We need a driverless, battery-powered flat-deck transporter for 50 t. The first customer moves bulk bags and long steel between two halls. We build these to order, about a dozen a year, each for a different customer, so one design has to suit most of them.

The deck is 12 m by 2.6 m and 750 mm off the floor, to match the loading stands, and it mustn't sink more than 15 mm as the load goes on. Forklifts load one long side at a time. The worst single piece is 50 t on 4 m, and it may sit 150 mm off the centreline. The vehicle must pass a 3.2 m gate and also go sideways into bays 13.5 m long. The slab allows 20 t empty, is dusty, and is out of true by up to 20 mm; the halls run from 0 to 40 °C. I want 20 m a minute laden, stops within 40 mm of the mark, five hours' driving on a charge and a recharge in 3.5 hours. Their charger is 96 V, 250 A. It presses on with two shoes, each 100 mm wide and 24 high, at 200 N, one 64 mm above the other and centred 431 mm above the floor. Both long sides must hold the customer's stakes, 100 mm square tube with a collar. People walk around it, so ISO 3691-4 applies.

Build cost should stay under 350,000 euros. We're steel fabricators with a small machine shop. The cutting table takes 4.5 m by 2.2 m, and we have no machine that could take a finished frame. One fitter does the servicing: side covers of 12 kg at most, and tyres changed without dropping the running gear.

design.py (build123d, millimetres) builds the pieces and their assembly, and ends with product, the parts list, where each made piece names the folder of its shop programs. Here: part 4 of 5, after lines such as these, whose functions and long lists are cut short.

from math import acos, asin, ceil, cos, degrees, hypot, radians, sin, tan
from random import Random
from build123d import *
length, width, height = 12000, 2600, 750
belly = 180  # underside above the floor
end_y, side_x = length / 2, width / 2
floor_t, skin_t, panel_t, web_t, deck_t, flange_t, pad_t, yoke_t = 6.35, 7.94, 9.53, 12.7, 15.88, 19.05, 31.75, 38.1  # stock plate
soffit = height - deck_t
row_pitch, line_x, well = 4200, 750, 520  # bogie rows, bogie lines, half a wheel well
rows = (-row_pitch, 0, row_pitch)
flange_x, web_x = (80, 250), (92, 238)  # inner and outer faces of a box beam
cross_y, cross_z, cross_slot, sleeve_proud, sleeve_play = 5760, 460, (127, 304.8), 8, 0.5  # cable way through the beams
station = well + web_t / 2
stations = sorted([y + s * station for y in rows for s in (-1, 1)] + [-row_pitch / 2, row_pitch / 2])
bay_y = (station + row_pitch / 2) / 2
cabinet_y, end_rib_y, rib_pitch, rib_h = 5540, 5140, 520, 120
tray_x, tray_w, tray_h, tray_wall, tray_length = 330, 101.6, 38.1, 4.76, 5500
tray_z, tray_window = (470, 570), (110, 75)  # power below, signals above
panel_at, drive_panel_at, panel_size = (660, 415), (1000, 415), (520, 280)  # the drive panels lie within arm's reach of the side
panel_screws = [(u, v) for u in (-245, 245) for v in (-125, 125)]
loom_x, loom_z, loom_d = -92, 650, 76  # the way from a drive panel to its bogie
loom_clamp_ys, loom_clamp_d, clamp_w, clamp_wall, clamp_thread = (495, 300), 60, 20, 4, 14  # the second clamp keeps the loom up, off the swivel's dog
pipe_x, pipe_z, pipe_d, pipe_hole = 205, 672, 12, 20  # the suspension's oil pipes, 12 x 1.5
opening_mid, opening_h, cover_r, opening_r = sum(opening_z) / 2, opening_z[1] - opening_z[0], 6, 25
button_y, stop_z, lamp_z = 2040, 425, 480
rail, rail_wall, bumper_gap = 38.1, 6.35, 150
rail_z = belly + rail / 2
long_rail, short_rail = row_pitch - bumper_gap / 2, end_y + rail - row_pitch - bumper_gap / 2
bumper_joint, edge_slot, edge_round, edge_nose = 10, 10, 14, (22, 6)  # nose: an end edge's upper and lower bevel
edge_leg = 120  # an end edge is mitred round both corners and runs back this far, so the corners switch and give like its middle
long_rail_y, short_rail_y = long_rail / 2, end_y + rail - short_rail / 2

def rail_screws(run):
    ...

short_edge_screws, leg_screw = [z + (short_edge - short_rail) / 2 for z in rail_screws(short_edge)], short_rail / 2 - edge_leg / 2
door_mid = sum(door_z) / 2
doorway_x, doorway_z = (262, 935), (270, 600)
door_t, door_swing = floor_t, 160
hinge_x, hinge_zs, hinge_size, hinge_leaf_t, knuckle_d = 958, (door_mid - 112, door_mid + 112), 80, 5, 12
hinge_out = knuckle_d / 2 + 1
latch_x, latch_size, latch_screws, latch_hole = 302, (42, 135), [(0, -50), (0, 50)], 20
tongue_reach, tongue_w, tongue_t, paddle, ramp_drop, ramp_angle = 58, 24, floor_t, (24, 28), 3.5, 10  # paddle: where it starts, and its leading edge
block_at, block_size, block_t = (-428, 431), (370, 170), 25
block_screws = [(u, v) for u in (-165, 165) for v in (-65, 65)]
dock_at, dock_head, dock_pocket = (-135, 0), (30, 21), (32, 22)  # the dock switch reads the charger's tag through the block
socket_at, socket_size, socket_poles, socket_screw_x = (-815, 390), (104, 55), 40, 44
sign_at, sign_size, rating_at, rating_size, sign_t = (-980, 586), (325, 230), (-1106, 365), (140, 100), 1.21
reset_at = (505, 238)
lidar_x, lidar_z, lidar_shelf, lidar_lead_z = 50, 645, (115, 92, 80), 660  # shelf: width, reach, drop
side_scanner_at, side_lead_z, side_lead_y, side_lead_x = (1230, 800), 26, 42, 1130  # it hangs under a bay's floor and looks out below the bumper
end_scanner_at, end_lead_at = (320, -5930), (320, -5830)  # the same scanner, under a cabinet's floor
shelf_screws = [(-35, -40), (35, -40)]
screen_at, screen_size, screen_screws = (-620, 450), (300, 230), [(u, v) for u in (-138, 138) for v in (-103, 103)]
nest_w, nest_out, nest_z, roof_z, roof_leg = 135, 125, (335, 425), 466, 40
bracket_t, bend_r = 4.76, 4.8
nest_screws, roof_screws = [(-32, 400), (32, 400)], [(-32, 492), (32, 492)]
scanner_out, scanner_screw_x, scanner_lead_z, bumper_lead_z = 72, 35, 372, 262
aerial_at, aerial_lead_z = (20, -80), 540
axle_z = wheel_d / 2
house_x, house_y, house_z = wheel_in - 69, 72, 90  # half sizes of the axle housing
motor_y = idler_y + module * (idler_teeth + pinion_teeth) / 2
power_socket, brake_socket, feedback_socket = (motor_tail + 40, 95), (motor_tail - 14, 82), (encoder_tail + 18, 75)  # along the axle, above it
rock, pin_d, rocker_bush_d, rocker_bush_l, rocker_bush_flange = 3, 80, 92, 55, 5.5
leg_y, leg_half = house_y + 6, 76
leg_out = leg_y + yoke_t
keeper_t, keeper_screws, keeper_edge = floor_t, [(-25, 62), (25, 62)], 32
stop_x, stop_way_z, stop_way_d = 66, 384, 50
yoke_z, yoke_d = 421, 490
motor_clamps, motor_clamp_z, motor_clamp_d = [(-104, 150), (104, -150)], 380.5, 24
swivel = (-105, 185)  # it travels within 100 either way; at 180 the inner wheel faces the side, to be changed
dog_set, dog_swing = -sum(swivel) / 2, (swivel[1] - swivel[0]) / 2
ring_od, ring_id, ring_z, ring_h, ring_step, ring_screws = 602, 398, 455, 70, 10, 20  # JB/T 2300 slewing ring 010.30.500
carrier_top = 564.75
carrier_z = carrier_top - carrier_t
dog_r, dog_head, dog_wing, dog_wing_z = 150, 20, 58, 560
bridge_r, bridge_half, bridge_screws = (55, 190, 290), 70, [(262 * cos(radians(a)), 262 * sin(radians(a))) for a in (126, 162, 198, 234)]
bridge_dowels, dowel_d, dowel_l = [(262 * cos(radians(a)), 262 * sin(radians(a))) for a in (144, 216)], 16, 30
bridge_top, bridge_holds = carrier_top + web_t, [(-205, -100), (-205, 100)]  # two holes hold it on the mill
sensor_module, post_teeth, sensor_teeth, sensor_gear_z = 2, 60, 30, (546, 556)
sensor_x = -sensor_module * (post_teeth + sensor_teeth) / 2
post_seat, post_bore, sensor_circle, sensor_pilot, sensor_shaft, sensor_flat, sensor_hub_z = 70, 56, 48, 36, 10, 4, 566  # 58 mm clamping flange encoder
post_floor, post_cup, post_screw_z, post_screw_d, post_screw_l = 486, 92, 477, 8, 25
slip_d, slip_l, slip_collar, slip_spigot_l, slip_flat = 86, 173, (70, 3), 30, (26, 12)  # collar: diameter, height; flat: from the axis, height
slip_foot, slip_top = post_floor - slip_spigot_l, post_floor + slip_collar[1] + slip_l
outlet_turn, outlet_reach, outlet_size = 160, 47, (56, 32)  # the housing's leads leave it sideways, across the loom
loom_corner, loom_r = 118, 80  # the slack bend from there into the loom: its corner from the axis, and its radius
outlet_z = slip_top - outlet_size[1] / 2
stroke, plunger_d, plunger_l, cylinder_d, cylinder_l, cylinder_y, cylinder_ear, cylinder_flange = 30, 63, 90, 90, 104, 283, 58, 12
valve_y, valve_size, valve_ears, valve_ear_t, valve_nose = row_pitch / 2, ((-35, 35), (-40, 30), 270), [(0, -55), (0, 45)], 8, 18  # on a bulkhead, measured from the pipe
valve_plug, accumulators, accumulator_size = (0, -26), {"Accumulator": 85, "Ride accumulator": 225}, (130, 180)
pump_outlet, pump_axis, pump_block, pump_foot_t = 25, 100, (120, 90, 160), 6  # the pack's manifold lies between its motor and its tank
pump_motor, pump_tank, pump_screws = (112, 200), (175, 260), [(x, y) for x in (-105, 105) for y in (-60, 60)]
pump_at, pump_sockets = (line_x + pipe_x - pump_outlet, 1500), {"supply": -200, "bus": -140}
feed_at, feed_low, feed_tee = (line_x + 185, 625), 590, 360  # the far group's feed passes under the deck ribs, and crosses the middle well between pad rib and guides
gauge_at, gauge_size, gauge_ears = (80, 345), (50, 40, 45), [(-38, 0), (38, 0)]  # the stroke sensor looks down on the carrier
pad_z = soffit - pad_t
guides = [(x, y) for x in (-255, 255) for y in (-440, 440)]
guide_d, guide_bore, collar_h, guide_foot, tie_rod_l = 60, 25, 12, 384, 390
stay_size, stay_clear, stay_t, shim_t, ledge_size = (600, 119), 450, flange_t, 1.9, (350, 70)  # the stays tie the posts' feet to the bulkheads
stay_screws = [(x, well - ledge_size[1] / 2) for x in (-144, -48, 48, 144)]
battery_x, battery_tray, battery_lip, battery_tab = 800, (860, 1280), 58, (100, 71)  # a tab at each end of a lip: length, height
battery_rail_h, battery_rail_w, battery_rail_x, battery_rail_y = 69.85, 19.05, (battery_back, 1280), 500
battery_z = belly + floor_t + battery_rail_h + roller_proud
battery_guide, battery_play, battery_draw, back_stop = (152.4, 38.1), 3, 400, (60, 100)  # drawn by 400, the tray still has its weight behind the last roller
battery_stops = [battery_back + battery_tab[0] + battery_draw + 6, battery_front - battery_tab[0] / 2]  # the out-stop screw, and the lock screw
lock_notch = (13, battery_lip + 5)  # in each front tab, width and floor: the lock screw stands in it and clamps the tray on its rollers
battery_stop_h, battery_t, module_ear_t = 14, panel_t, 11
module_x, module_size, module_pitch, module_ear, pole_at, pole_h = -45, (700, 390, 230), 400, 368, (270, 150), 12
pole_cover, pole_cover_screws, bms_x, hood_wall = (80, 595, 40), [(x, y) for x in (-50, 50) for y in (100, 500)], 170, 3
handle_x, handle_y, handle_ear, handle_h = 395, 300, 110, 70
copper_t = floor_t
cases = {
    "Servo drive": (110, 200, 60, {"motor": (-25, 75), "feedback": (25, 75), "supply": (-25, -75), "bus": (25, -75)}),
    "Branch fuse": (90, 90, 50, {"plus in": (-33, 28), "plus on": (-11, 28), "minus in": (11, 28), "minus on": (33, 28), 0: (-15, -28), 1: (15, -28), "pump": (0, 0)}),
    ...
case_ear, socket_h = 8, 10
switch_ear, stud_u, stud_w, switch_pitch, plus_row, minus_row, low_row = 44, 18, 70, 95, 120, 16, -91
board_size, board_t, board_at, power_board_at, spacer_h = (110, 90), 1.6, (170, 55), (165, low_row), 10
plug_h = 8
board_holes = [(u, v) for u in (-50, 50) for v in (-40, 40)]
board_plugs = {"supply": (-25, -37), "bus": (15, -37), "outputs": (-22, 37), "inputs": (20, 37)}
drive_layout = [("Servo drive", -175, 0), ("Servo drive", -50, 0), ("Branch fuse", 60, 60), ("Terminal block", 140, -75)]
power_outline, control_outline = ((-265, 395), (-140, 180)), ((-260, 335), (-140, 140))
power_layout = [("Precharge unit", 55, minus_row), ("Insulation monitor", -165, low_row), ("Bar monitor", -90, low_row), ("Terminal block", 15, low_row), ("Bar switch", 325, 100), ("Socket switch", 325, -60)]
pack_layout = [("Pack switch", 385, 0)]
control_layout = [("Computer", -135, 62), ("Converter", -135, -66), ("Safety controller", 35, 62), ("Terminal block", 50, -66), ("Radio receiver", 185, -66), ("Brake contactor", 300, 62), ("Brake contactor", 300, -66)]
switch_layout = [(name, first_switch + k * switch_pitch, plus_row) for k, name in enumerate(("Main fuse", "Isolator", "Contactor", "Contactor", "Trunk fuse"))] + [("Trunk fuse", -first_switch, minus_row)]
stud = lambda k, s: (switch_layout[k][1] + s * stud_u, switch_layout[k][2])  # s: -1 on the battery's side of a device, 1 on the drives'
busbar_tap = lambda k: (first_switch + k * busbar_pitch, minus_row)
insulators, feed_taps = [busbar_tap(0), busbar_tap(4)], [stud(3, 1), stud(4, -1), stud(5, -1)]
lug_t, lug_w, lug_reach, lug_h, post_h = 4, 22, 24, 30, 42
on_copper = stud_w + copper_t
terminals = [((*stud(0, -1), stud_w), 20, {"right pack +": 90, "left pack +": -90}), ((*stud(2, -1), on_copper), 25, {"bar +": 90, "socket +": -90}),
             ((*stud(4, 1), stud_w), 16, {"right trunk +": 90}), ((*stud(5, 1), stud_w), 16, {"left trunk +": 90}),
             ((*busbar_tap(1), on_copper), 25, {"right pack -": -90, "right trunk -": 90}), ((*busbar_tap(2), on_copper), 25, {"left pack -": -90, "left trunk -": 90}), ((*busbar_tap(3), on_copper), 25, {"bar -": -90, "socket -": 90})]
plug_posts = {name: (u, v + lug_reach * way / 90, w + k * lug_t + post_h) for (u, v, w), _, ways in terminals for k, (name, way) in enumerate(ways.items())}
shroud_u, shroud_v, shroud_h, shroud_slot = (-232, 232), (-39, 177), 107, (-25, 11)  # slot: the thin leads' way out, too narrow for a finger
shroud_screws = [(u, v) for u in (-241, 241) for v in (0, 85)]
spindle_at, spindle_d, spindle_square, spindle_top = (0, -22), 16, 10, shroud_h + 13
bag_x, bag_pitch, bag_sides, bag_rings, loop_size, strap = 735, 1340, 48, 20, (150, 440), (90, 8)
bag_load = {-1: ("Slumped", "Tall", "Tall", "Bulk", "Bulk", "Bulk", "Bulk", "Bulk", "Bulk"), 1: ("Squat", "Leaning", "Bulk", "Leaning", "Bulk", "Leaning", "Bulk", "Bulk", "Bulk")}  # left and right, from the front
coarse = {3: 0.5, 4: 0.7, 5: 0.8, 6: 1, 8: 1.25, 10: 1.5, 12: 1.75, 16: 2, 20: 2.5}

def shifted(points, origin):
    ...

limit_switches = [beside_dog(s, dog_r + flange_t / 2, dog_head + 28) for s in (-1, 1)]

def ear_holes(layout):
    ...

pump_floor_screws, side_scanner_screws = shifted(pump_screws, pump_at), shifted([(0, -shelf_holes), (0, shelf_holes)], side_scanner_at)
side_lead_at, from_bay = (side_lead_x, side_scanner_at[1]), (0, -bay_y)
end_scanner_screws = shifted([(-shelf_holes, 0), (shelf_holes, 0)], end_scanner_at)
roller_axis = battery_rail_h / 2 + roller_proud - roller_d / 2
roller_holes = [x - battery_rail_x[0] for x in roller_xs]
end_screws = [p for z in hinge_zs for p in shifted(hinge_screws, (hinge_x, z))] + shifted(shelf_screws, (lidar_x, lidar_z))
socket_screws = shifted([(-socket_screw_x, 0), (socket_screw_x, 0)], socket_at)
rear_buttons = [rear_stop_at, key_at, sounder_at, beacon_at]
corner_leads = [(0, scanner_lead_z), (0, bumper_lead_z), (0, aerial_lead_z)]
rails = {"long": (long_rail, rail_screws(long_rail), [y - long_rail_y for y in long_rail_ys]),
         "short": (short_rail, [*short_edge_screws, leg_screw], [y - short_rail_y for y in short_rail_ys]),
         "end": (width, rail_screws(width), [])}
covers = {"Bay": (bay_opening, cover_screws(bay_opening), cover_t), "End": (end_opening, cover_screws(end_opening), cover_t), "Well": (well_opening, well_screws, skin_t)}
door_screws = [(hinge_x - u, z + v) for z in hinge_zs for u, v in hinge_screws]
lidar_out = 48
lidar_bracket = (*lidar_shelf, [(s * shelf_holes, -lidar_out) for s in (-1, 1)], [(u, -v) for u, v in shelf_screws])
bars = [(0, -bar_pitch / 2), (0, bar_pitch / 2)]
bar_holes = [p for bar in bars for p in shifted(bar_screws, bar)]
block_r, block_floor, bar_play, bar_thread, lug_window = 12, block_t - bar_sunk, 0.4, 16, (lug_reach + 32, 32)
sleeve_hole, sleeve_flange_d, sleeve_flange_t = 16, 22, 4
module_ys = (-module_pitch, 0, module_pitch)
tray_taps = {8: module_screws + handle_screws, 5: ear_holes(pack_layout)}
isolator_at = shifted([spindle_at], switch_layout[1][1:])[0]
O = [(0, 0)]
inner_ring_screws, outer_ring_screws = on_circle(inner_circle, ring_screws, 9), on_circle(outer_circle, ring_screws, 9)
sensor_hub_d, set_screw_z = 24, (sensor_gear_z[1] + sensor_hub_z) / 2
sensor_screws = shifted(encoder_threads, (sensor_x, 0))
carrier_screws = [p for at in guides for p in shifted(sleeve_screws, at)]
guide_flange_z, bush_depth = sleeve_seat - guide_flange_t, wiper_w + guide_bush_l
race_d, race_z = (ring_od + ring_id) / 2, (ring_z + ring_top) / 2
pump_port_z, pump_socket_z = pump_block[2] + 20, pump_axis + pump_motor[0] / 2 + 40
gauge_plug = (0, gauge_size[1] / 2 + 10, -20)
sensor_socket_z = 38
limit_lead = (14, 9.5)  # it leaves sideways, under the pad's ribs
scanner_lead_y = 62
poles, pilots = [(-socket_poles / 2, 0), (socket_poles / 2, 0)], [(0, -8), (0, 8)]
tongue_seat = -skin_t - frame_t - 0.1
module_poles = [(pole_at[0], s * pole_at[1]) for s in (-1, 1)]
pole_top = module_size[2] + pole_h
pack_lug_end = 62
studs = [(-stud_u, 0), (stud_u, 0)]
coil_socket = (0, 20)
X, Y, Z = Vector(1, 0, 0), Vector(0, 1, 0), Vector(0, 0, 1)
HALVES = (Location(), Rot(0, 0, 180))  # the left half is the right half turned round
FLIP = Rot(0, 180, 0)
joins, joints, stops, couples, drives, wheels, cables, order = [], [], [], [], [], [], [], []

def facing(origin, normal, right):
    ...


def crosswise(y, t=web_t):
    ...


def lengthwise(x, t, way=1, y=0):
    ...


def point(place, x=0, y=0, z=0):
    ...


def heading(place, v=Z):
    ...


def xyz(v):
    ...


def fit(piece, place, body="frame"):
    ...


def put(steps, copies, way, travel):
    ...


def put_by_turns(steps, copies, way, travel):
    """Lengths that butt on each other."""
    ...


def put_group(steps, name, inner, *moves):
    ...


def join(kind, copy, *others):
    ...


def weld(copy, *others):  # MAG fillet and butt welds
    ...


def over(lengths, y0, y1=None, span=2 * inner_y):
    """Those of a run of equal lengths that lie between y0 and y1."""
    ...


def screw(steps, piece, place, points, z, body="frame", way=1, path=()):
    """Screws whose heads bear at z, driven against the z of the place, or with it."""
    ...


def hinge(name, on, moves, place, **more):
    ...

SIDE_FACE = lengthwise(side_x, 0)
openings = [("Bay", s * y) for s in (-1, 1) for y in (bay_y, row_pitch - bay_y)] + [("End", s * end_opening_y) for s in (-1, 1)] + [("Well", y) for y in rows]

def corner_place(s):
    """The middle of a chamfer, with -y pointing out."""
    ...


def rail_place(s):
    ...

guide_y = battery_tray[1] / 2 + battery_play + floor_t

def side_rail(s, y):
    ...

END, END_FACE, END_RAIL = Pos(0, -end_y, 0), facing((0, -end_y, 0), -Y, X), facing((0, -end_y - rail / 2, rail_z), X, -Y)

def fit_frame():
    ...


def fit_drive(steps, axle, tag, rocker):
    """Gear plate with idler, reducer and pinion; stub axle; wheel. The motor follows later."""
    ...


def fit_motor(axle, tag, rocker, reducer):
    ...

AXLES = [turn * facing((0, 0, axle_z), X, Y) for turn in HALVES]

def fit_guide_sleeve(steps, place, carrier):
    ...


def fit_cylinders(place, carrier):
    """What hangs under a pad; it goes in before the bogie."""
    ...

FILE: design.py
def fit_bogie(place, n, pad, bumps):
    carrier, yoke, rocker, sensor = (f"{name} {n}" for name in ("carrier", "yoke", "axle", "sensor"))
    steps, ahead = [], heading(place, Y)
    along_pin, turned = place * facing((0, 0, axle_z), Y, -X), place * HALVES[1]  # turned: the encoder and the switches face the side cover
    plungers = fit_cylinders(place, carrier)
    # yoke
    plate = put(steps, fit("Yoke plate", place * Pos(0, 0, yoke_z), yoke), Z, 50)
    legs = put(steps, [fit("Yoke leg", along_pin * Pos(0, 0, z), yoke) for z in (leg_y, -leg_out)], -Z, 300)
    uprights = [place * turn * lengthwise(stop_x - flange_t, flange_t) for turn in HALVES]
    blocks = [put(steps, fit("Rocker stop", at, yoke), heading(at), 300) for at in uprights]
    dog = put(steps, fit("Swivel dog", turned * Rot(0, 0, dog_set) * lengthwise(dog_r, flange_t), yoke), Z, 50)
    weld(plate, *legs, dog)
    for block in blocks:
        weld(block, plate, *legs)
    join("press", plate, put(steps, fit("Gear post", place, yoke), Z, 150))
    for block, at in zip(blocks, uprights):
        join("snap", block, put(steps, fit("Yoke grommet", at * Pos(0, stop_way_z, 0), yoke), heading(at), 50))
    put(steps, [fit("Motor clamp", place * Pos(x, y, yoke_z) * FLIP, yoke) for x, y in motor_clamps], -Z, 30)
    # rocking axle
    inner = []
    housing = put(inner, fit("Axle housing", place * Pos(0, 0, axle_z), rocker), Z, 50)
    for turn in (Location(), FLIP):
        join("press", housing, put(inner, fit("Rocker bush", along_pin * turn * Pos(0, 0, house_y - rocker_bush_l), rocker), heading(along_pin * turn), 80))
    put(inner, fit("Grease nipple", place * Pos(0, 0, axle_z - house_z) * FLIP, rocker), -Z, 20)
    put_group(steps, rocker, inner, -Z * 200)
    put(steps, fit("Rocker pin", along_pin, yoke), ahead, 300)
    put(steps, fit("Keeper plate", along_pin * Pos(0, 0, leg_out), yoke), heading(place, X), 300)
    screw(steps, "Screw M10x25", along_pin, keeper_screws, leg_out + keeper_t, yoke)
    tags = [f"{n}{side}" for side in "ab"]
    reducers = [fit_drive(steps, place * axle, tag, rocker) for axle, tag in zip(AXLES, tags)]
    # slip ring
    put(steps, [fit("Slip ring housing", place, carrier), fit("Slip ring rotor", place, yoke)], Z, 120)
    put(steps, fit("Set screw M8x25", place * facing((slip_flat[0] + post_screw_l - 0.01, 0, post_screw_z), X, Y), yoke), heading(place, X), 40)
    # carrier on the slewing ring
    inner = []
    deck = put(inner, fit("Carrier", turned * Pos(0, 0, carrier_z), carrier), Z, 50)
    join("press", deck, *put(inner, [fit("Dowel", turned * Pos(x, y, bridge_top - dowel_l), carrier) for x, y in bridge_dowels], Z, 40))
    sleeves = [fit_guide_sleeve(inner, place * Pos(x, y, 0), carrier) for x, y in guides]
    screw(inner, "Screw M12x40", place, carrier_screws, guide_flange_z, carrier, -1)
    put(inner, [fit("Outer ring", place, carrier), fit("Inner ring", place, yoke)], -Z, 120)
    screw(inner, "Screw M16x90", place, outer_ring_screws, ring_z + ring_step, carrier, -1)
    put_group(steps, carrier, inner, Z * 300)
    screw(steps, "Screw M16x90", place, inner_ring_screws, ring_z + ring_h, yoke)
    # angle encoder and limit switches
    inner, top, at_sensor = [], turned * Pos(0, 0, bridge_top), turned * Pos(sensor_x, 0, 0) * Rot(0, 0, 180 / sensor_teeth)
    bridge = put(inner, fit("Sensor bridge", turned * Pos(0, 0, carrier_top), carrier), Z, 50)
    put(inner, [fit("Swivel encoder", top * Pos(sensor_x, 0, 0), carrier), fit("Encoder shaft", at_sensor * Pos(0, 0, bridge_top), sensor)], Z, 80)
    screw(inner, "Screw M4x20", turned, sensor_screws, carrier_top, carrier, -1)
    pinion = put(inner, fit("Sensor pinion", at_sensor, sensor), -Z, 50)
    put(inner, fit("Set screw", at_sensor * facing((sensor_flat + 7.99, 0, set_screw_z), X, Y), sensor), heading(at_sensor, X), 20)
    put(inner, [fit("Limit switch", top * Pos(x, y, 0) * Rot(0, 0, 90 * s), carrier) for s, (x, y) in zip((-1, 1), limit_switches)], Z, 40)
    put_group(steps, sensor, inner, Z * 150)
    screw(steps, "Screw M12x30", top, bridge_screws, 0, carrier)
    put(steps, [fit("Guide post", place * Pos(x, y, 0)) for x, y in guides], Z, 350)
    put_group(order, f"bogie {n}", steps, -Z * 800)
    for plunger in plungers:
        join("rests", plunger, deck)
    put(order, [fit("Stay shim", place * turn * Pos(0, 0, guide_foot)) for turn in HALVES], -Z, 400)
    stays = put(order, [fit("Post stay", place * turn * Pos(0, 0, guide_foot - stay_t)) for turn in HALVES], -Z, 400)
    put(order, [fit("Tie rod", place * Pos(x, y, soffit - 4)) for x, y in guides], -Z, 800)
    put(order, [fit("Tie nut", place * Pos(x, y, guide_foot - stay_t) * FLIP) for x, y in guides], -Z, 400)
    screw(order, "Screw M16x40", place, [(x, s * y) for x, y in stay_screws for s in (-1, 1)], guide_foot - stay_t, way=-1)
    for axle, tag, reducer in zip(AXLES, tags, reducers):
        fit_motor(place * axle, tag, rocker, reducer)
    joints.append({"name": f"suspension {n}", "type": "slide", "on": "frame", "moves": carrier, "at": xyz(point(place, *guides[0], carrier_z)), "axis": xyz(Z), "range": [-stroke, stroke], "holds_by": "load"})
    hinge(f"swivel {n}", carrier, yoke, place * Pos(0, 0, race_z), range=list(swivel))
    hinge(f"rocker {n}", yoke, rocker, along_pin, range=[-rock, rock], holds_by="load")
    hinge(sensor, carrier, sensor, top * Pos(sensor_x, 0, 0))
    couples.append({"follows": sensor, "drive": f"swivel {n}", "ratio": -post_teeth / sensor_teeth, "between": [pinion, f"Gear post-{n}"]})
    for s in (-1, 1):
        stops.extend([{"joint": f"suspension {n}", "at": s * stroke, "between": [deck, bumps[0]] if s > 0 else [sleeves[-1], stays[0]]},
                      {"joint": f"swivel {n}", "at": swivel[s > 0], "between": [dog, bridge]}, {"joint": f"rocker {n}", "at": s * rock, "between": [housing, blocks[s > 0]]}])


DRIVE_PANELS = [facing((drive_panel_at[0], y + well + web_t, drive_panel_at[1]), Y, -X) for y in rows]
CABINET = facing((panel_at[0], -cabinet_y - web_t / 2, panel_at[1]), -Y, X)
BATTERY = Pos(battery_x, -bay_y, battery_z)


def fit_switchgear(steps, face):
    out, pivot = heading(face), face * Pos(*isolator_at, 0)
    devices = [fit(name, face * Pos(u, v, 0)) for name, u, v in switch_layout]
    spindle = fit("Isolator spindle", pivot, "isolator")
    put(steps, [devices[1], spindle], out, 150)
    put(steps, devices[:1] + devices[2:] + [fit("Insulator", face * Pos(u, v, 0)) for u, v in insulators], out, 150)
    screw(steps, "Screw M5x12", face, ear_holes(switch_layout), 4)
    linked = [(stud(k, 1), stud(k + 1, -1)) for k in range(3)]
    bars = [fit("Switch link", face * Pos((a[0] + b[0]) / 2, plus_row, stud_w)) for a, b in linked]
    put(steps, bars + [fit("Feed bar", face * Pos(0, 0, stud_w)), fit("Busbar", face * Pos(*busbar_tap(0), stud_w))], out, 80)
    through = [p for pair in linked for p in pair] + feed_taps + insulators
    screw(steps, "Screw M8x20", face, [p for p in through if p not in [at[:2] for at, *_ in terminals]], on_copper)
    for (u, v, w), shank, ways in terminals:
        put_by_turns(steps, [fit("Plug post", face * Pos(u, v, w + k * lug_t) * Rot(0, 0, way)) for k, way in enumerate(ways.values())], out, 60)
        screw(steps, f"Screw M8x{shank}", face, [(u, v)], w + len(ways) * lug_t)
    steps.append({"put": [fit("Nylon nut", face * Pos(*busbar_tap(k), stud_w) * FLIP) for k in (1, 2, 3)], "path": [xyz(m) for m in (out * -14, heading(face, Y) * -45, out * 150)]})
    put(steps, fit("Shroud", face), out, 150)
    screw(steps, "Screw M5x12", face, shroud_screws, 4)
    put(steps, fit("Isolator handle", pivot, "isolator"), out, 50)
    screw(steps, "Screw M5x12", pivot, O, spindle_top + 4, "isolator")
    hinge("isolator", "frame", "isolator", pivot * Pos(0, 0, 50), range=[0, 90], holds_by=[devices[1], spindle])


def fit_panel(piece, place, layout, board, *moves):
    """A panel is fitted out on the bench and goes in whole."""
    steps, face, out = [], place * Pos(0, 0, panel_t), heading(place)
    panel = put(steps, fit(piece, place), out, 50)
    put(steps, [fit(name, face * Pos(u, v, 0)) for name, u, v in layout], out, 100)
    screw(steps, "Screw M5x12", face, ear_holes(layout), 4)
    put(steps, [fit("Board spacer", face * Pos(u, v, 0)) for u, v in shifted(board_holes, board)], out, 30)
    put(steps, fit("Node board", face * Pos(*board, spacer_h)), out, 100)
    screw(steps, "Screw M3x6", face, shifted(board_holes, board), spacer_h + board_t)
    if piece == "Power panel":
        fit_switchgear(steps, face)
    put_group(order, "fitted " + panel, steps, *moves)
    screw(order, "Screw M8x20", place, panel_screws, panel_t, path=moves if piece == "Drive panel" else moves[-1:])


def valve_place(s):
    """On the face of its bulkhead that looks toward the corner bogie."""
    return facing((line_x + pipe_x, s * (valve_y + web_t / 2), pipe_z), Y * s, -X * s)


def fit_valve(half, s):
    place, out = half * valve_place(s), heading(half, X) * 600
    along = heading(place) * 170
    order.append({"put": [fit("Valve block", place)], "path": [xyz(m) for m in (along, -Z * 250, out)]})
    screw(order, "Screw M8x20", place, valve_ears, valve_ear_t, path=(along * 2, -Z * 250, out))
    for piece, z in accumulators.items():
        order.append({"put": [fit(piece, place * facing((0, valve_size[1][0], z), -Y, X))], "path": [xyz(m) for m in (-Z * 120, along, out)]})


PUMP, SIDE_SCANNER = Pos(*pump_at, belly + floor_t), facing((*side_scanner_at, belly), -Z, -Y)


def fit_pump_bay(half, floor):
    """The power pack stands on this bay's floor, and the side scanner hangs under it."""
    way_in = (Z * 90, heading(half, X) * 600)
    order.append({"put": [fit("Power pack", half * PUMP)], "path": [xyz(m) for m in way_in]})
    screw(order, "Screw M8x25", half * PUMP, pump_screws, pump_foot_t, path=(Z * 250, way_in[1]))
    put(order, [fit("Nylon nut", half * Pos(x, y, belly) * FLIP) for x, y in pump_floor_screws], -Z, 30)
    join("snap", floor, put(order, fit("Floor grommet", half * Pos(*side_lead_at, belly)), -Z, 50))
    put(order, fit("Side scanner", half * SIDE_SCANNER), -Z, 50)
    screw(order, "Screw M5x16", half, side_scanner_screws, belly + floor_t, path=way_in)


END_SCANNER = facing((*end_scanner_at, belly), -Z, -X)


def fit_end_scanner(half, floor):
    """It looks out below the end rail; its screws go in through the cabinet's doorway."""
    join("snap", floor, put(order, fit("Floor grommet", half * Pos(*end_lead_at, belly)), -Z, 50))
    put(order, fit("Side scanner", half * END_SCANNER), -Z, 50)
    screw(order, "Screw M5x16", half, end_scanner_screws, belly + floor_t, path=(Z * 160, heading(half, -Y) * 600))


def fit_battery(half):
    for s in (-1, 1):
        for z in roller_holes:
            seat = half * rail_place(s) * facing((-s * battery_rail_w / 2, roller_axis, z), X * -s, Z)
            for unit, way in (([fit("Roller stud", seat), fit("Roller", seat)], 1), ([fit("Roller nut", seat * Pos(0, 0, -battery_rail_w) * FLIP)], -1)):
                order.append({"put": unit, "path": [xyz(m) for m in (heading(seat) * 50 * way, Z * 100, heading(half, X) * 1100)]})
    steps, place = [], half * BATTERY
    floor, modules = place * Pos(0, 0, battery_t), place * Pos(module_x, 0, battery_t)
    tray = put(steps, fit("Battery tray", place), Z, 50)
    put(steps, [fit("Battery module", modules * Pos(0, y, 0)) for y in module_ys], Z, 300)
    put(steps, [fit("Tray handle", floor * Pos(handle_x, s * handle_y, 0)) for s in (-1, 1)] + [fit(name, floor * Pos(u, v, 0)) for name, u, v in pack_layout], Z, 300)
    screw(steps, "Screw M8x20", floor, tray_taps[8], module_ear_t)
    screw(steps, "Screw M5x12", floor, tray_taps[5], 4)
    put(steps, [fit(piece, modules * Pos(pole_at[0], s * module_pitch / 2, pole_top) * Rot(0, 0, 90)) for piece, s in (("Pack fuse", -1), ("Battery link", 1))], Z, 50)
    ends = [p for y in module_ys for p in shifted(module_poles, (0, y))]
    put(steps, [fit("Pack lug", modules * Pos(*p, pole_top)) for p in (ends[0], ends[-1])], Z, 50)
    screw(steps, "Screw M12x25", modules, ends[1:-1], pole_top + copper_t)
    screw(steps, "Screw M12x20", modules, [ends[0], ends[-1]], pole_top + lug_t)
    hood = modules * Pos(pole_at[0], 0, module_size[2])
    put_by_turns(steps, [fit("Plus cover", hood), fit("Minus cover", hood)], Z, 60)
    screw(steps, "Screw M5x12", hood, [(x, s * y) for x, y in pole_cover_screws for s in (-1, 1)], 4)
    put_group(order, "loaded " + tray, steps, heading(half, X) * 1100)
    for x, shank, z in zip(battery_stops, (16, 20), (belly + floor_t + battery_guide[0], battery_z + lock_notch[1] + 20)):
        screw(order, f"Screw M12x{shank}", half, [(x, s * (guide_y - battery_stop_h) - bay_y) for s in (-1, 1)], z, path=(Z * 30, heading(half, X) * 600))


def fit_lidar(wall):
    """The laser on its shelf; wall has -y pointing out."""
    steps, out, top = [], heading(wall, -Y), wall * Pos(lidar_x, 0, lidar_z)
    copy = put(steps, fit("Lidar shelf", top * FLIP), Z, 50)
    put(steps, fit("Navigation lidar", top * Pos(0, -lidar_out, 0)), Z, 100)
    screw(steps, "Screw M5x12", top, lidar_bracket[3], -bracket_t, way=-1)
    put_group(order, "with " + copy, steps, out * 150)
    screw(order, "Button screw M6x12", top * Plane.XZ.location, shelf_screws, bracket_t)


def fit_grommets(piece, wall, face, points, t):
    join("snap", wall, *put(order, [fit(piece, face * Pos(u, v, -t)) for u, v in points], heading(face), 50))


def fit_corner(place, plate, aerial):
    out, face = heading(place, -Y), place * Plane.XZ.location
    fit_grommets("Skin grommet", plate, face, corner_leads, skin_t)
    put(order, fit("Scanner nest", place * Pos(0, 0, nest_z[0])), out, 200)
    screw(order, "Screw M8x16", face, nest_screws, bracket_t)
    put(order, fit("Corner scanner", place * Pos(0, -scanner_out, nest_z[0] + bracket_t)), out, 200)
    screw(order, "Screw M5x12", place, [(s * scanner_screw_x, -scanner_out) for s in (-1, 1)], nest_z[0], way=-1)
    top = put(order, fit("Scanner roof", place * Pos(0, 0, roof_z)), out, 200)
    screw(order, "Button screw M6x12", face, roof_screws, bracket_t)
    if aerial:
        join("magnet", top, put(order, fit("Aerial", place * Pos(*aerial_at, roof_z + bracket_t)), Z, 300))


def fit_door(half, name):
    steps, face, out = [], half * END_FACE, heading(half, -Y)
    door, latch = f"{name} door", f"{name} latch"
    back, lock = face * Pos(0, 0, -door_t), face * Pos(latch_x, door_mid, 0)
    join("glue", put(steps, fit("Door", back, door), out, 50), put(steps, fit("Door seal", back, door), -out, 30))
    pins = [half * END * Pos(hinge_x, -hinge_out, z) for z in hinge_zs]
    for pin in pins:
        put(steps, [fit("Frame leaf", pin), fit("Door leaf", pin, door)], out, 50)
    screw(steps, "Button screw M6x12", face, door_screws, hinge_leaf_t, door)
    case, handle = put(steps, [fit("Latch case", lock, door), fit("Latch handle", lock, latch)], out, 50)
    screw(steps, "Button screw M5x12", lock, latch_screws, -door_t, door, -1)
    put(steps, fit("Latch tongue", lock * Pos(0, 0, tongue_seat - tongue_t), latch), -out, 30)
    screw(steps, "Button screw M5x12", lock, O, tongue_seat - tongue_t, latch, -1)
    put_group(order, door, steps, heading(half, X) * 25, out * 100)
    order[-1]["turn"] = {"at": xyz(point(face, doorway_x[0], door_mid, -skin_t)), "axis": xyz(Z), "angle": -1}  # the tongue is hooked behind the frame, then the hinge side swings home
    screw(order, "Button screw M6x12", face, end_screws[:4], hinge_leaf_t)
    hinge(latch, door, latch, lock, range=[0, 90], holds_by=[case, handle])
    hinge(door, "frame", door, pins[0], range=[0, door_swing], after={latch: 90}, holds_by="hand")


def rail_face(place):
    return place * facing((rail / 2, 0, 0), X, Z)


def fit_edge(piece, place, screws):
    put(order, fit(piece, place * Pos(rail / 2, 0, 0)), heading(place, X), 200)
    fix_edge(place, screws)


def fix_edge(place, screws):
    screw(order, "Screw M6x12", rail_face(place), [(z, 0) for z in screws], 5, path=[heading(place, X) * 120])


def fit_bumpers():
    sides = [(half, s) for half in HALVES for s in (-1, 1)]
    for half, s in sides:
        for kind, y, screws in (("long", long_rail_y, rail_screws(long_rail)), ("short", short_rail_y, short_edge_screws)):
            place, out = half * side_rail(s, y), heading(half, X)
            put(order, fit(f"{kind.title()} rail", place), out, 100)
            screw(order, "Screw M8x16", rail_face(place), [(z, 0) for z in rails[kind][2]], rail_wall - rail, path=[out * 80])
            fit_edge(f"{kind.title()} edge", place, screws)
    for half in HALVES:
        fit_edge("End edge", half * END_RAIL, rail_screws(width))
    for half, s in sides:
        fix_edge(half * side_rail(s, short_rail_y), [leg_screw])


def fit_outside(half, name, part, end):
    out, face = heading(half, X), half * SIDE_FACE
    put(order, [fit(piece, face * Pos(s * button_y, z, 0)) for s in (-1, 1) for piece, z in (("Stop button", stop_z), ("Signal lamp", lamp_z))], out, 100)
    sealed = [(kind, y) for kind, y in openings if kind != "Well"]
    for (_, y), gasket in zip(sealed, put(order, [fit(f"{kind} gasket", face * Pos(y, opening_mid, -skin_t)) for kind, y in sealed], out, 150)):
        join("glue", gasket, part["frames"][y])
    put(order, [fit(f"{kind} cover", face * Pos(y, opening_mid, -covers[kind][2])) for kind, y in openings], out, 150)
    screw(order, "Sunk screw M6x16", face, [p for kind, y in openings for p in shifted(covers[kind][1], (y, opening_mid))], 0)
    fit_grommets("Skin grommet", end, half * END_FACE, [(lidar_x, lidar_lead_z)], skin_t)
    fit_lidar(half * END)
    fit_end_scanner(half, part["scanner_floor"])
    for s in (-1, 1):
        fit_corner(half * corner_place(s), part["corners"][s], s < 0)
    put(order, fit("Reset button", half * END_FACE * Pos(*reset_at, 0)), heading(half, -Y), 100)
    fit_door(half, name)


def fit_end_fittings(front):
    steps, block = [], END_FACE * Pos(*block_at, 0)
    put(order, fit("Dock switch", block * Pos(*dock_at, 0)), -Y, 100)
    put(steps, fit("Charging block", block), -Y, 50)
    put(steps, [fit("Charging bar", block * Pos(u, v, block_floor)) for u, v in bars], -Y, 50)
    put(steps, [fit("Block sleeve", block * Pos(u, v, block_floor) * FLIP) for u, v in bar_holes], Y, 30)
    screw(steps, "Screw M8x20", block, bar_holes, -sleeve_flange_t, way=-1)
    put(steps, [fit("Angle lug", block * Pos(u, v, block_floor) * Rot(180, 0, 0)) for u, v in bars], Y, 60)
    screw(steps, "Screw M8x16", block, bars, block_floor - lug_t, way=-1)
    put_group(order, "charging contact", steps, -Y * 100)
    put(order, [fit("Block sleeve", block * Pos(u, v, 0)) for u, v in block_screws], -Y, 50)
    screw(order, "Screw M8x20", block, block_screws, block_floor + sleeve_flange_t)
    socket = END_FACE * Pos(*socket_at, 0)
    put(order, [fit("Charging socket", socket), *[fit(piece, socket * Pos(u, v, 0)) for piece, points in (("Socket pole", poles), ("Pilot pin", pilots)) for u, v in points]], -Y, 100)
    screw(order, "Screw M5x12", END_FACE, socket_screws, 5)
    join("glue", front, *put(order, [fit(piece, END_FACE * Pos(*at, 0)) for piece, at in (("Instruction plate", sign_at), ("Rating plate", rating_at))], -Y, 50))
    rear = HALVES[1] * END_FACE
    put(order, [fit(piece, rear * Pos(*at, 0)) for piece, at in zip(("Stop button", "Key switch", "Sounder", "Signal lamp", "Touch panel"), (*rear_buttons, screen_at))], Y, 100)
    screw(order, "Screw M5x12", rear, shifted(screen_screws, screen_at), 6)


def fit_pipe_grommets(half, part):
    for y, wall in (part["walls"] | part["ribs"]).items():
        piped = abs(y) < row_pitch
        if (piped or y in stations) and abs(y) != valve_y:
            join("snap", wall, put(order, fit("Pipe grommet" if piped else "Blind grommet", half * crosswise(y) * Pos(line_x + pipe_x, pipe_z, 0)), heading(half, Y), 50))


def fit_panel_grommets(half, wall, y):
    for piece, at in (("Loom grommet", (line_x + loom_x, loom_z)), ("Blind grommet" if y else "Pipe grommet", feed_at)):
        join("snap", wall, put(order, fit(piece, half * crosswise(y + station) * Pos(*at, 0)), heading(half, Y), 50))


def through_doorway(half, outline):
    """A cabinet's panel leaves its wall, is moved to the middle of the doorway, and comes out."""
    return [heading(half, v) for v in (-Y * 60, X * (sum(doorway_x) / 2 - panel_at[0] - sum(outline[0]) / 2), -Y * 650)]


def fit_vehicle():
    parts, deck, ends = fit_frame()
    for k, (half, part) in enumerate(zip(HALVES, parts)):
        fit_pipe_grommets(half, part)
        for s in (-1, 1):
            fit_valve(half, s)
        for n, y in enumerate(rows):
            fit_bogie(half * Pos(line_x, y, 0), 3 * k + n + 1, part["pads"][y], part["bumps"][y])
            fit_panel_grommets(half, part["walls"][y + station], y)
            fit_panel("Drive panel", half * DRIVE_PANELS[n], drive_layout, board_at, heading(half, Y) * 200, -Z * 20, heading(half, X) * 700)
        fit_pump_bay(half, part["bays"][bay_y])
        fit_battery(half)
    fit_panel("Power panel", CABINET, power_layout, power_board_at, *through_doorway(HALVES[0], power_outline))
    fit_panel("Control panel", HALVES[1] * CABINET, control_layout, board_at, *through_doorway(HALVES[1], control_outline))
    fit_end_fittings(ends[0])
    for half, name, part, end in zip(HALVES, ("front", "rear"), parts, ends):
        fit_outside(half, name, part, end)
    fit_bumpers()
    spots = [(kind, s * bag_x, (k - (len(row) - 1) / 2) * bag_pitch) for s, row in bag_load.items() for k, kind in enumerate(row)]
    for (*_, y), bag in zip(spots, put(order, [fit(f"{kind} bag", Pos(x, y, height)) for kind, x, y in spots], Z, 300)):
        join("rests", bag, *over(deck, y - 400, y + 400, length))
    return deck


# ---- Wiring. Routes are given in the right half's frame, and turned with the half.
RED, ORANGE, SHEATH, GREY, GREEN, STEEL = "red rubber", "orange rubber", "black rubber", "grey plastic", "green plastic", "zinc steel"
POWER, SIGNAL = 0, 1
OTHER = HALVES[1]
level_w = 150  # cables cross a panel this far in front of it
ways_taken = {}
SIGN = {1: "+", -1: "-"}


def cable(half, d, finish, route, last_r=0):
    """A cable through corners, each a point of the frame or (body, point), rounded to four diameters; the last to last_r, if that is more."""
    route = [(c[0], point(half, *c[1])) if isinstance(c, tuple) and len(c) == 2 else ("frame", point(half, *c)) for c in route]
    route = [c for k, c in enumerate(route) if k == 0 or (c[1] - route[k - 1][1]).length > 1]
    route = [b for a, b, c in zip([None, *route], route, [*route[1:], None]) if not a or not c or (b[1] - a[1]).get_angle(c[1] - b[1]) > 1]
    legs = [b[1] - a[1] for a, b in zip(route, route[1:])]
    through = [[route[0][0], xyz(route[0][1]), xyz(legs[0].normalized())]]
    for k, ((body, p), a, b) in enumerate(zip(route[1:], legs, legs[1:])):
        cut = min(max(4 * d, last_r * (k == len(legs) - 2)) * tan(radians(a.get_angle(b)) / 2) + 2, a.length * (0.9 if k == 0 else 0.48), b.length * (0.9 if k == len(legs) - 2 else 0.48))
        through += [[body, xyz(p - a.normalized() * cut), xyz(a.normalized())], [body, xyz(p + b.normalized() * cut), xyz(b.normalized())]]
    cables.append({"d": d, "finish": finish, "through": through + [[route[-1][0], xyz(route[-1][1]), xyz(legs[-1].normalized())]]})


def lead(panel, u, v, w, level=level_w):
    """From a socket on a panel, straight out."""
    return [point(panel, u, v, panel_t + w), point(panel, u, v, level)]


def socket_lead(panel, layout, name, key, nth=0, level=level_w):
    _, u, v = [item for item in layout if item[0] == name][nth]
    du, dv = cases[name][3][key]
    return lead(panel, u + du, v + dv, cases[name][2] + socket_h, level)


def board_lead(panel, key, level=level_w, at=board_at):
    return lead(panel, *shifted([board_plugs[key]], at)[0], spacer_h + board_t + plug_h, level)


def block_lead(half, panel, layout, level):
    """Each cable has a way of its own in the panel's terminal block."""
    ways = ways_taken.setdefault(tuple(round(c) for c in point(half * panel)), [])
    ways.append(len(ways))
    return socket_lead(panel, layout, "Terminal block", ways[-1], 0, level)


def post_lead(name, level, panel=CABINET):
    return lead(panel, *plug_posts[name], level)


def shroud_lead(u, v, w, slot_w):
    """From a socket under the shroud, out through its slot at the height slot_w."""
    slot = [point(CABINET, shroud_slot[0], shroud_v[0] + dv, panel_t + slot_w) for dv in (35, -25)]
    return lead(CABINET, u, v, w, under_shroud) + [point(CABINET, u, plus_row / 2, under_shroud)] * (v > plus_row) + slot


def to_tray(start, deck, x, way):
    """Over the wall of a tray, then down into it along way."""
    y, over_wall, reach = start[-1].Y, tray_z[deck] + 53, (330, 200)[deck]
    return [*start, Vector(tray_x + 120, y, over_wall), Vector(x, y, over_wall), Vector(x, y + way * reach * 0.45, over_wall), Vector(x, y + way * reach, tray_z[deck] + 15)]


def to_tray_end(start, deck, x):
    """From a cabinet, on either side of the beams, into the open end of a tray."""
    y, z = start[-1].Y, tray_z[deck] + 15
    beside = [Vector(s * (tray_x + 130), y, z) for s in (-1, 1) if s * start[-1].X > tray_x + 260]
    return [*start, *beside, Vector(x, y, z)]


def to_cabinet(start, end, z):
    """Across the end bay to a lead of its cabinet, through the beams' cable way if need be."""
    way = [Vector(x, end[-1].Y, z) for x in (-tray_x - 60, -40, tray_x + 60) if start[-1].X + 60 < x < end[-1].X - 100]
    return [*start, *way, *end[::-1]]


cabinet_level, under_shroud = cross_y - cabinet_y - web_t / 2, panel_t + shroud_h - hood_wall - 5

def wire_bogie(half, k, n):
    """Motor, encoder and brake cables end on each side of the slip ring, which takes the swivel; the slack bend between it and the last loom clamp takes the stroke."""
    panel, centre = DRIVE_PANELS[k], Vector(line_x, rows[k], 0)
    carrier, yoke, axle = (f"{name} {n}" for name in ("carrier", "yoke", "axle"))

    def loom(start, dx, dz, y=150):
        x, z = line_x + loom_x + dx, loom_z + dz
        return [*start, Vector(x, start[-1].Y, z), Vector(x, centre.Y + y, z)]

    def into_outlet(dx, row):
        """The cables keep their order round the bend."""
        outlet, corner = Pos(*centre) * Rot(0, 0, outlet_turn), loom_corner - dx * tan(radians(outlet_turn - 90) / 2)
        return [(carrier, point(outlet, r, -dx, outlet_z + row)) for r in (corner, outlet_reach)]

    for s, turn, (clamp_x, clamp_y) in zip((1, -1), AXLES, motor_clamps):
        motor = Pos(*centre) * turn * Pos(motor_y, 0, 0)
        leads = ((14, ORANGE, socket_lead(panel, drive_layout, "Servo drive", "motor", s > 0, 170), (9, 0, 0), (-12, 10), (3.5, 10, 378, 357), power_socket),
                 (7, GREEN, socket_lead(panel, drive_layout, "Servo drive", "feedback", s > 0), (19, 12, 9), (-12, -10), (-3.5, -6, 387, 374), feedback_socket),
                 (6, GREY, board_lead(panel, "outputs", 130), (19, -12, -9), (0, -17), (-7, -12, 377.5, 367), brake_socket))
        for d, finish, start, (dx, dz, row), (px, py), (off, dy, z, low), (along, high) in leads:
            post, side, plug = centre + Vector(px, py, 0) * s, centre.X + clamp_x + s * off, point(motor, 0, high, along)
            down = [(yoke, post + Z * slip_foot), (yoke, post + Z * z), (yoke, Vector(side, centre.Y + s * dy, z)), (yoke, Vector(side, centre.Y + clamp_y + 2 * s * clamp_w, z))]
            cable(half, d, finish, loom(start, -s * dx, dz, loom_clamp_ys[-1] - clamp_w) + into_outlet(-s * dx, row), loom_r + s * dx)
            cable(half, d, finish, down + [(axle, Vector(plug.X, plug.Y, low)), (axle, plug)])
    plug = centre + Vector(-sensor_x, 40, bridge_top + sensor_socket_z)
    cable(half, 6, GREEN, loom(block_lead(half, panel, drive_layout, level_w), 0, 19, 200) + [(carrier, plug + Vector(-60, 70, 30)), (carrier, plug + Y * 55), (carrier, plug)])
    for s, (x, y) in zip((1, -1), limit_switches):
        gland = centre + Vector(-x, s * limit_lead[0] - y, bridge_top + limit_lead[1])
        away = [gland + Vector(-110, 30 * s, 50), gland + Vector(-45, 20 * s, 0), gland + Y * 20 * s, gland]
        cable(half, 4, GREY, loom(board_lead(panel, "inputs", 130), 6 * s, -19, 60 + 120 * s) + [(carrier, p) for p in away])
    plug = centre + Vector(*gauge_at, pad_z) + gauge_plug
    cable(half, 6, GREY, loom(block_lead(half, panel, drive_layout, level_w), 9, 22, gauge_at[1] + 90) + [plug + Y * 60, plug])
    on_panel = lambda *args: socket_lead(panel, drive_layout, *args)
    for nth in (0, 1):
        cable(half, 12, SHEATH, on_panel("Branch fuse", nth, 0, 135) + on_panel("Servo drive", "supply", nth, 135)[::-1])
        cable(half, 6, GREY, block_lead(half, panel, drive_layout, 112) + on_panel("Servo drive", "bus", nth, 112)[::-1])
    for key in ("supply", "bus"):
        cable(half, 6, GREY, block_lead(half, panel, drive_layout, 95) + board_lead(panel, key, 95)[::-1])


def precharge(key):
    name, u, v = power_layout[0]
    return *shifted([cases[name][3][key]], (u, v))[0], cases[name][2] + socket_h


def on_pack(key, z):
    """From a socket of the pack switch, straight up to z."""
    name, u, v = pack_layout[0]
    socket = point(BATTERY, *shifted([cases[name][3][key]], (u, v))[0], battery_t + cases[name][2] + socket_h)
    return [socket, Vector(socket.X, socket.Y, z)]


def wire_trunks(half, left):
    """Battery and trunk cables of one side. The power panel is in the right half's cabinet, the control panel in the left half's."""
    power, control = (OTHER * CABINET, CABINET) if left else (CABINET, OTHER * CABINET)
    toward, side = (1, "left") if left else (-1, "right")
    chain = DRIVE_PANELS[::-toward]
    for pole, key, finish, x in ((1, "plus", RED, 294), (-1, "minus", SHEATH, 311)):
        fuse = lambda panel, port, way: to_tray(socket_lead(panel, drive_layout, "Branch fuse", f"{key} {port}", 0, 150 + 15 * pole), POWER, x, way)
        cable(half, 14, finish, to_tray_end(post_lead(f"{side} trunk {SIGN[pole]}", cabinet_level + 9 * pole, power), POWER, x) + fuse(chain[0], "in", toward)[::-1])
        for a, b in zip(chain, chain[1:]):
            cable(half, 14, finish, fuse(a, "on", -toward) + fuse(b, "in", toward)[::-1])
        lug = point(BATTERY, module_x + pole_at[0] + pack_lug_end, -pole * (module_pitch + pole_at[1]), battery_t + pole_top + lug_w / 2)
        inlet, outlet = on_pack(f"in {SIGN[pole]}", lug.Z), on_pack(f"out {SIGN[pole]}", tray_z[SIGNAL] + 5)
        cable(half, 16, finish, [lug, Vector(inlet[0].X, lug.Y, lug.Z), *inlet[::-1]])
        end = post_lead(f"{side} pack {SIGN[pole]}", cabinet_level + 28 * pole, power)
        cable(half, 16, finish, to_tray([*outlet, outlet[-1] - X * 350], POWER, 340 - 9 * pole, toward) + to_tray_end(end, POWER, 340 - 9 * pole)[::-1])
    block = lambda panel, way, x=292: to_tray(block_lead(half, panel, drive_layout, 125), SIGNAL, x, way)
    for a, b in zip(DRIVE_PANELS, DRIVE_PANELS[1:]):
        cable(half, 10, GREY, block(a, 1) + block(b, -1)[::-1])
    own = block_lead(half, CABINET, control_layout if left else power_layout, 170)
    cable(half, 10, GREY, to_tray_end(own, SIGNAL, 292) + block(DRIVE_PANELS[0], -1)[::-1])
    if not left:
        far = lambda name, key: socket_lead(control, control_layout, name, key, 0, cabinet_level)
        cable(half, 10, GREY, block(DRIVE_PANELS[2], 1) + to_tray_end(block_lead(half, control, control_layout, cabinet_level), SIGNAL, 292)[::-1])
        cable(half, 9, SHEATH, to_tray_end([*shroud_lead(*precharge("fused"), 95), point(power, -120, low_row, 170)], POWER, 368) + to_tray_end(far("Converter", "in"), POWER, 368)[::-1])
        cable(half, 4, SHEATH, to_tray_end([*aerial_lead(), Vector(950, -cross_y, aerial_lead_z)], SIGNAL, 368) + to_tray_end(far("Computer", "radio"), SIGNAL, 368)[::-1])
        cable(half, 8, GREY, to_tray_end(block_lead(half, CABINET, power_layout, 190), SIGNAL, 342) + to_tray_end(far("Safety controller", "charge"), SIGNAL, 342)[::-1])
        cable(half, 7, GREY, to_tray_end([*lidar_lead, Vector(web_x[1] + 30, -cross_y, lidar_lead[-1].Z)], SIGNAL, 356) + to_tray_end(far("Computer", "far lidar"), SIGNAL, 356)[::-1])
    # battery management, valve blocks, stop buttons and lamps
    plugs = [point(BATTERY, module_x + bms_x, y, battery_t + pole_top) for y in module_ys]
    for a, b in zip(plugs, plugs[1:]):
        cable(half, 5, GREY, [a, a + Z * 40, b + Z * 40, b])
    end = on_pack("modules", plugs[2].Z + 40)
    cable(half, 5, GREY, [plugs[2], plugs[2] + Z * 40, Vector(end[0].X, plugs[2].Y, end[1].Z), *end[::-1]])
    cable(half, 7, GREY, to_tray(on_pack("bus", 595), SIGNAL, 306, 1) + block(DRIVE_PANELS[1], -1, 306)[::-1])
    for s in (-1, 1):
        start = [point(valve_place(s), *valve_plug, valve_size[2] + w) for w in (socket_h, 90)]
        cable(half, 7, GREY, to_tray(start, SIGNAL, 306, -1) + block(DRIVE_PANELS[s > 0], 1, 306)[::-1])
        for z, x in ((stop_z, 318), (lamp_z, 328)):
            start = [Vector(side_x - 30, s * button_y, z), Vector(1160 - (z == stop_z) * 15, s * button_y, z), Vector(1145, s * button_y, 600)]
            cable(half, 6, GREY, to_tray(start, SIGNAL, x, -1) + block(DRIVE_PANELS[s > 0], 1, x)[::-1])
    # side scanner and power pack
    gland = point(SIDE_SCANNER, 0, side_lead_y, side_lead_z)
    end = block_lead(half, DRIVE_PANELS[1], drive_layout, level_w)
    cable(half, 6, GREY, [gland, Vector(*side_lead_at, gland.Z), Vector(*side_lead_at, end[-1].Z), Vector(end[-1].X, gland.Y, end[-1].Z), *end[::-1]])
    for d, finish, key, end in ((10, SHEATH, "supply", socket_lead(DRIVE_PANELS[1], drive_layout, "Branch fuse", "pump")), (6, GREY, "bus", block_lead(half, DRIVE_PANELS[1], drive_layout, level_w))):
        plug = point(PUMP, 0, pump_sockets[key], pump_socket_z)
        cable(half, d, finish, [plug, plug + Z * (130 if key == "bus" else 90), Vector(end[-1].X, end[-1].Y + 200, end[-1].Z), *end[::-1]])


def lay_pipes(half, s):
    """One group: from the valve block back to the middle bogie's nearer cylinder, and on to both of the corner bogie's."""
    run = lambda y: Vector(line_x + pipe_x, s * y, pipe_z)
    branch = lambda y: [run(y), Vector(line_x + cylinder_d / 2 + 22, s * y, pipe_z)]
    behind, ahead = (point(valve_place(s), 0, 0, z) for z in (-web_t - valve_nose, valve_size[2] + valve_nose))
    for route in ([behind, *branch(cylinder_y)], [ahead, *branch(row_pitch + cylinder_y)], branch(row_pitch - cylinder_y)):
        cable(half, pipe_d, STEEL, route)
    # Its feed from the power pack joins it on the middle bogie's side of the valve.
    port, (x, z) = point(PUMP, s * pump_outlet, 0, pump_port_z), feed_at
    across = [Vector(port.X, port.Y, feed_low), Vector(port.X, bay_y - rib_pitch * 0.7, feed_low), Vector(x, bay_y - rib_pitch, z), Vector(x, -feed_tee, z), run(feed_tee)]
    cable(half, pipe_d, STEEL, [port, run(port.Y)] if s > 0 else [port, *across])


lidar_lead = [Vector(lidar_x, -end_y - 3, lidar_lead_z), Vector(lidar_x, -end_y + 90, lidar_lead_z), Vector(20, -cross_y, 550)]


def aerial_lead():
    place, foot = corner_place(-1), roof_z + bracket_t + 5
    return [point(place, *p) for p in ((aerial_at[0], aerial_at[1] + 15, foot), (aerial_at[0] / 2, -40, foot), (0, -30, aerial_lead_z), (0, 150, aerial_lead_z))]


def wire_end(half, rear):
    """What sits on one end face, to the cabinet behind its door."""
    layout = control_layout if rear else power_layout
    block = lambda level=cabinet_level: block_lead(half, CABINET, layout, level)
    on = lambda name, key, level=125: socket_lead(CABINET, layout, name, key, 0, level)
    for place in (corner_place(-1), OTHER * corner_place(1)):
        cable(half, 7, GREY, to_cabinet([point(place, 0, y, scanner_lead_z) for y in (scanner_lead_y - scanner_out, 150)], block(cabinet_level - 30), 420))
    behind = lambda at, depth=30: [point(END_FACE, *at, -depth), point(END_FACE, *at, -depth - 80)]
    cable(half, 5, GREY, to_cabinet(behind(reset_at), block(), 0))
    # The contact edges of one half are in series, led in at its front corner.
    top, ridge, corner = belly + rail, side_x + rail + 15, corner_place(-1)
    start = [Vector(ridge, -end_y + 20, top), Vector(ridge, -end_y + 20, bumper_lead_z), *[point(corner, 0, y, bumper_lead_z) for y in (-50, 150)]]
    cable(half, 4, SHEATH, to_cabinet(start, block(), 0))
    for y, gap in ((edge_leg + bumper_joint / 2 - end_y - rail, bumper_joint / 2), (-row_pitch, bumper_gap / 2), (0, bumper_joint), (row_pitch, bumper_gap / 2)):
        cable(half, 6, RED, [Vector(ridge + 8, y - gap, rail_z), Vector(ridge + 8, y + gap, rail_z)])
    if rear:
        cable(half, 7, GREY, to_cabinet(lidar_lead, on("Computer", "lidar", cabinet_level), 550))
        for k, at in enumerate(rear_buttons):
            cable(half, 6, GREY, to_cabinet(behind(at), block(cabinet_level + 30), 400 + 12 * k))
        cable(half, 8, GREY, to_cabinet(behind(screen_at, 45), on("Computer", "screen", cabinet_level), 455))
        cable(half, 4, SHEATH, to_cabinet(aerial_lead(), on("Radio receiver", "aerial", cabinet_level), 0))
        cable(half, 5, GREY, on("Safety controller", "radio") + on("Radio receiver", "stop")[::-1])
        for d, *socket in ((9, "Converter", "out"), (6, "Computer", "supply"), (6, "Computer", "bus"), (8, "Safety controller", "loop"), (6, "Safety controller", "bus"), (5, "Radio receiver", "data")):
            cable(half, d, GREY, on(*socket) + block(125)[::-1])
        for key in board_plugs:
            cable(half, 6, GREY, board_lead(CABINET, key, 110) + block(110)[::-1])
        brake = lambda nth, key, level: socket_lead(CABINET, layout, "Brake contactor", key, nth, level)
        for start, end in ((block(160), brake(0, "in", 160)), (brake(0, "out", 135), brake(1, "in", 135)), (brake(1, "out", 160), block(160))):
            cable(half, 6, RED, start + end[::-1])
        for nth in (0, 1):
            cable(half, 6, GREY, on("Safety controller", nth, 145) + brake(nth, "coil", 145)[::-1])
        return
    for pole, finish, bar, pin in zip((-1, 1), (SHEATH, RED), bars, poles):
        sign, contact = SIGN[pole], point(END_FACE, block_at[0] + lug_reach, block_at[1] + bar[1], block_floor - lug_h)
        cable(half, 18, finish, to_cabinet([contact, Vector(contact.X, -cross_y - 35, contact.Z)], on("Bar switch", f"in {sign}", cabinet_level + 35), contact.Z))
        cable(half, 14, finish, to_cabinet(behind(shifted([pin], socket_at)[0], 32), on("Socket switch", f"in {sign}", cabinet_level), 350 + 9 * pole))
        for d, name, level in ((18, "Bar", 197), (14, "Socket", 180)):
            cable(half, d, finish, on(f"{name} switch", f"out {sign}", level) + post_lead(f"{name.lower()} {sign}", level)[::-1])
    dock = shifted([dock_at], block_at)[0]
    cable(half, 6, GREY, to_cabinet(behind(dock), block(), dock[1]))
    for pin in shifted(pilots, socket_at):
        cable(half, 4, GREY, to_cabinet(behind(pin, 32), on("Socket switch", "coil", cabinet_level - 20), pin[1] - 10))
    # The thin leads end in ring terminals under these screw heads, drawn as the cable's end
    for key, at in {"battery": stud(1, 1), "in": stud(3, -1), "out": stud(3, 1), "minus": busbar_tap(4)}.items():
        cable(half, 4, SHEATH if key == "minus" else RED, lead(CABINET, *precharge(key), under_shroud) + lead(CABINET, *at, on_copper + 8, under_shroud)[::-1])
    cable(half, 4, GREEN, on("Insulation monitor", "frame", 95) + lead(CABINET, *panel_screws[0], 8, 95)[::-1])
    board = lambda key, level: board_lead(CABINET, key, level, power_board_at)
    coils = [(u + coil_socket[0], v + coil_socket[1], stud_w) for name, u, v in switch_layout if name == "Contactor"]
    for start, w, end in ((coils[0], 87, block), (coils[1], 81, block), (precharge("coil"), 75, lambda level: board("outputs", level))):
        cable(half, 5, GREY, shroud_lead(*start, w) + end(panel_t + w)[::-1])
    cable(half, 4, RED, shroud_lead(*precharge("sense"), 69) + on("Insulation monitor", "sense", 95)[::-1])
    for start, end in ((on("Bar switch", "coil", 145), block(145)), (on("Bar switch", "mirror", 155), block(155)), (on("Bar switch", "sense", 165), on("Bar monitor", "sense", 165)), (on("Bar monitor", "alarm", 105), block(105)),
                       (on("Insulation monitor", "alarm"), board("inputs", 125)), (on("Socket switch", "coil", 135), block(135))):
        cable(half, 5, GREY, start + end[::-1])
    for key in ("supply", "bus", "inputs"):
        cable(half, 6, GREY, board(key, 95) + block(95)[::-1])


def wire_end_scanner(half, rear):
    gland = point(END_SCANNER, 0, side_lead_y, side_lead_z)
    end = block_lead(half, CABINET, control_layout if rear else power_layout, cabinet_level)
    cable(half, 6, GREY, [gland, Vector(*end_lead_at, gland.Z), Vector(*end_lead_at, 250), *end[::-1]])


def wire_vehicle():
    for left, half in enumerate(HALVES):
        for k in range(len(rows)):
            wire_bogie(half, k, 3 * left + k + 1)
        wire_trunks(half, left)
        wire_end(half, left)
        wire_end_scanner(half, left)
        for s in (-1, 1):
            lay_pipes(half, s)


def made(material, finish):
    return {"material": material, "finish": finish}


def bought(name, finish, grams, material="steel", threads=()):
    return {"bought": name, "finish": finish, "material": material, "grams": grams, **({"threads": list(threads)} if threads else {})}


def thread(male, d, z0, z1, at=(0, 0), pitch=None):
    return {"male": male, "d": d, "pitch": pitch or coarse[d], "from": [*at, z0], "to": [*at, z1]}


def nuts(points, d, z0, z1):
    return [thread(False, d, z0, z1, at) for at in points]


BLUE, BLACK, S355, S235 = "#14236e paint", "#1b1c1e paint", "structural steel S355", "mild steel S235"
MOTOR = "servo motor 96 V 3 kW 3000 rpm with 15 Nm spring brake 24 V, hand release and absolute encoder, IP65"
REDUCER, RING = "planetary reducer 50:1, 160 frame, 700 Nm, short splined shaft", "four-point slewing ring bearing 010.30.500, sealed"
BEARING, ENCODER = "taper roller bearing 32215", "absolute multiturn encoder 58 mm, 24 V, CANopen"
HINGE, LATCH, SOCKET = "stainless butt hinge 80 x 80", "key-locking quarter-turn cabinet latch with detent", "finger-safe keyed two-pole charging socket 150 V 160 A with two pilot contacts"
CYLINDER, ROLLER = "single-acting plunger cylinder 63 x 60, 350 bar, with hose-burst valve", "cam follower KR 35, sealed"
SLIP_RING = "slip ring 86 x 173, IP65, 7 power circuits of 40 A (100 A peak) and 18 shielded signal circuits of 2 A, with flying leads and torque pin"
ISOLATOR = "battery isolator switch 125 V 500 A with detent and extended spindle"
EDGE = "safety contact edge 24 V on aluminium foot, switches within 10 mm, 38 wide"
device = lambda d=22: [thread(True, d, 0, -12, pitch=1.5 if d == 22 else 1)]
heavy = nuts(studs, 8, stud_w, stud_w - 16)
catalogue = {
    **{name: made(S355, "#26272c paint") for name in ("Deck plate", "End deck plate")},
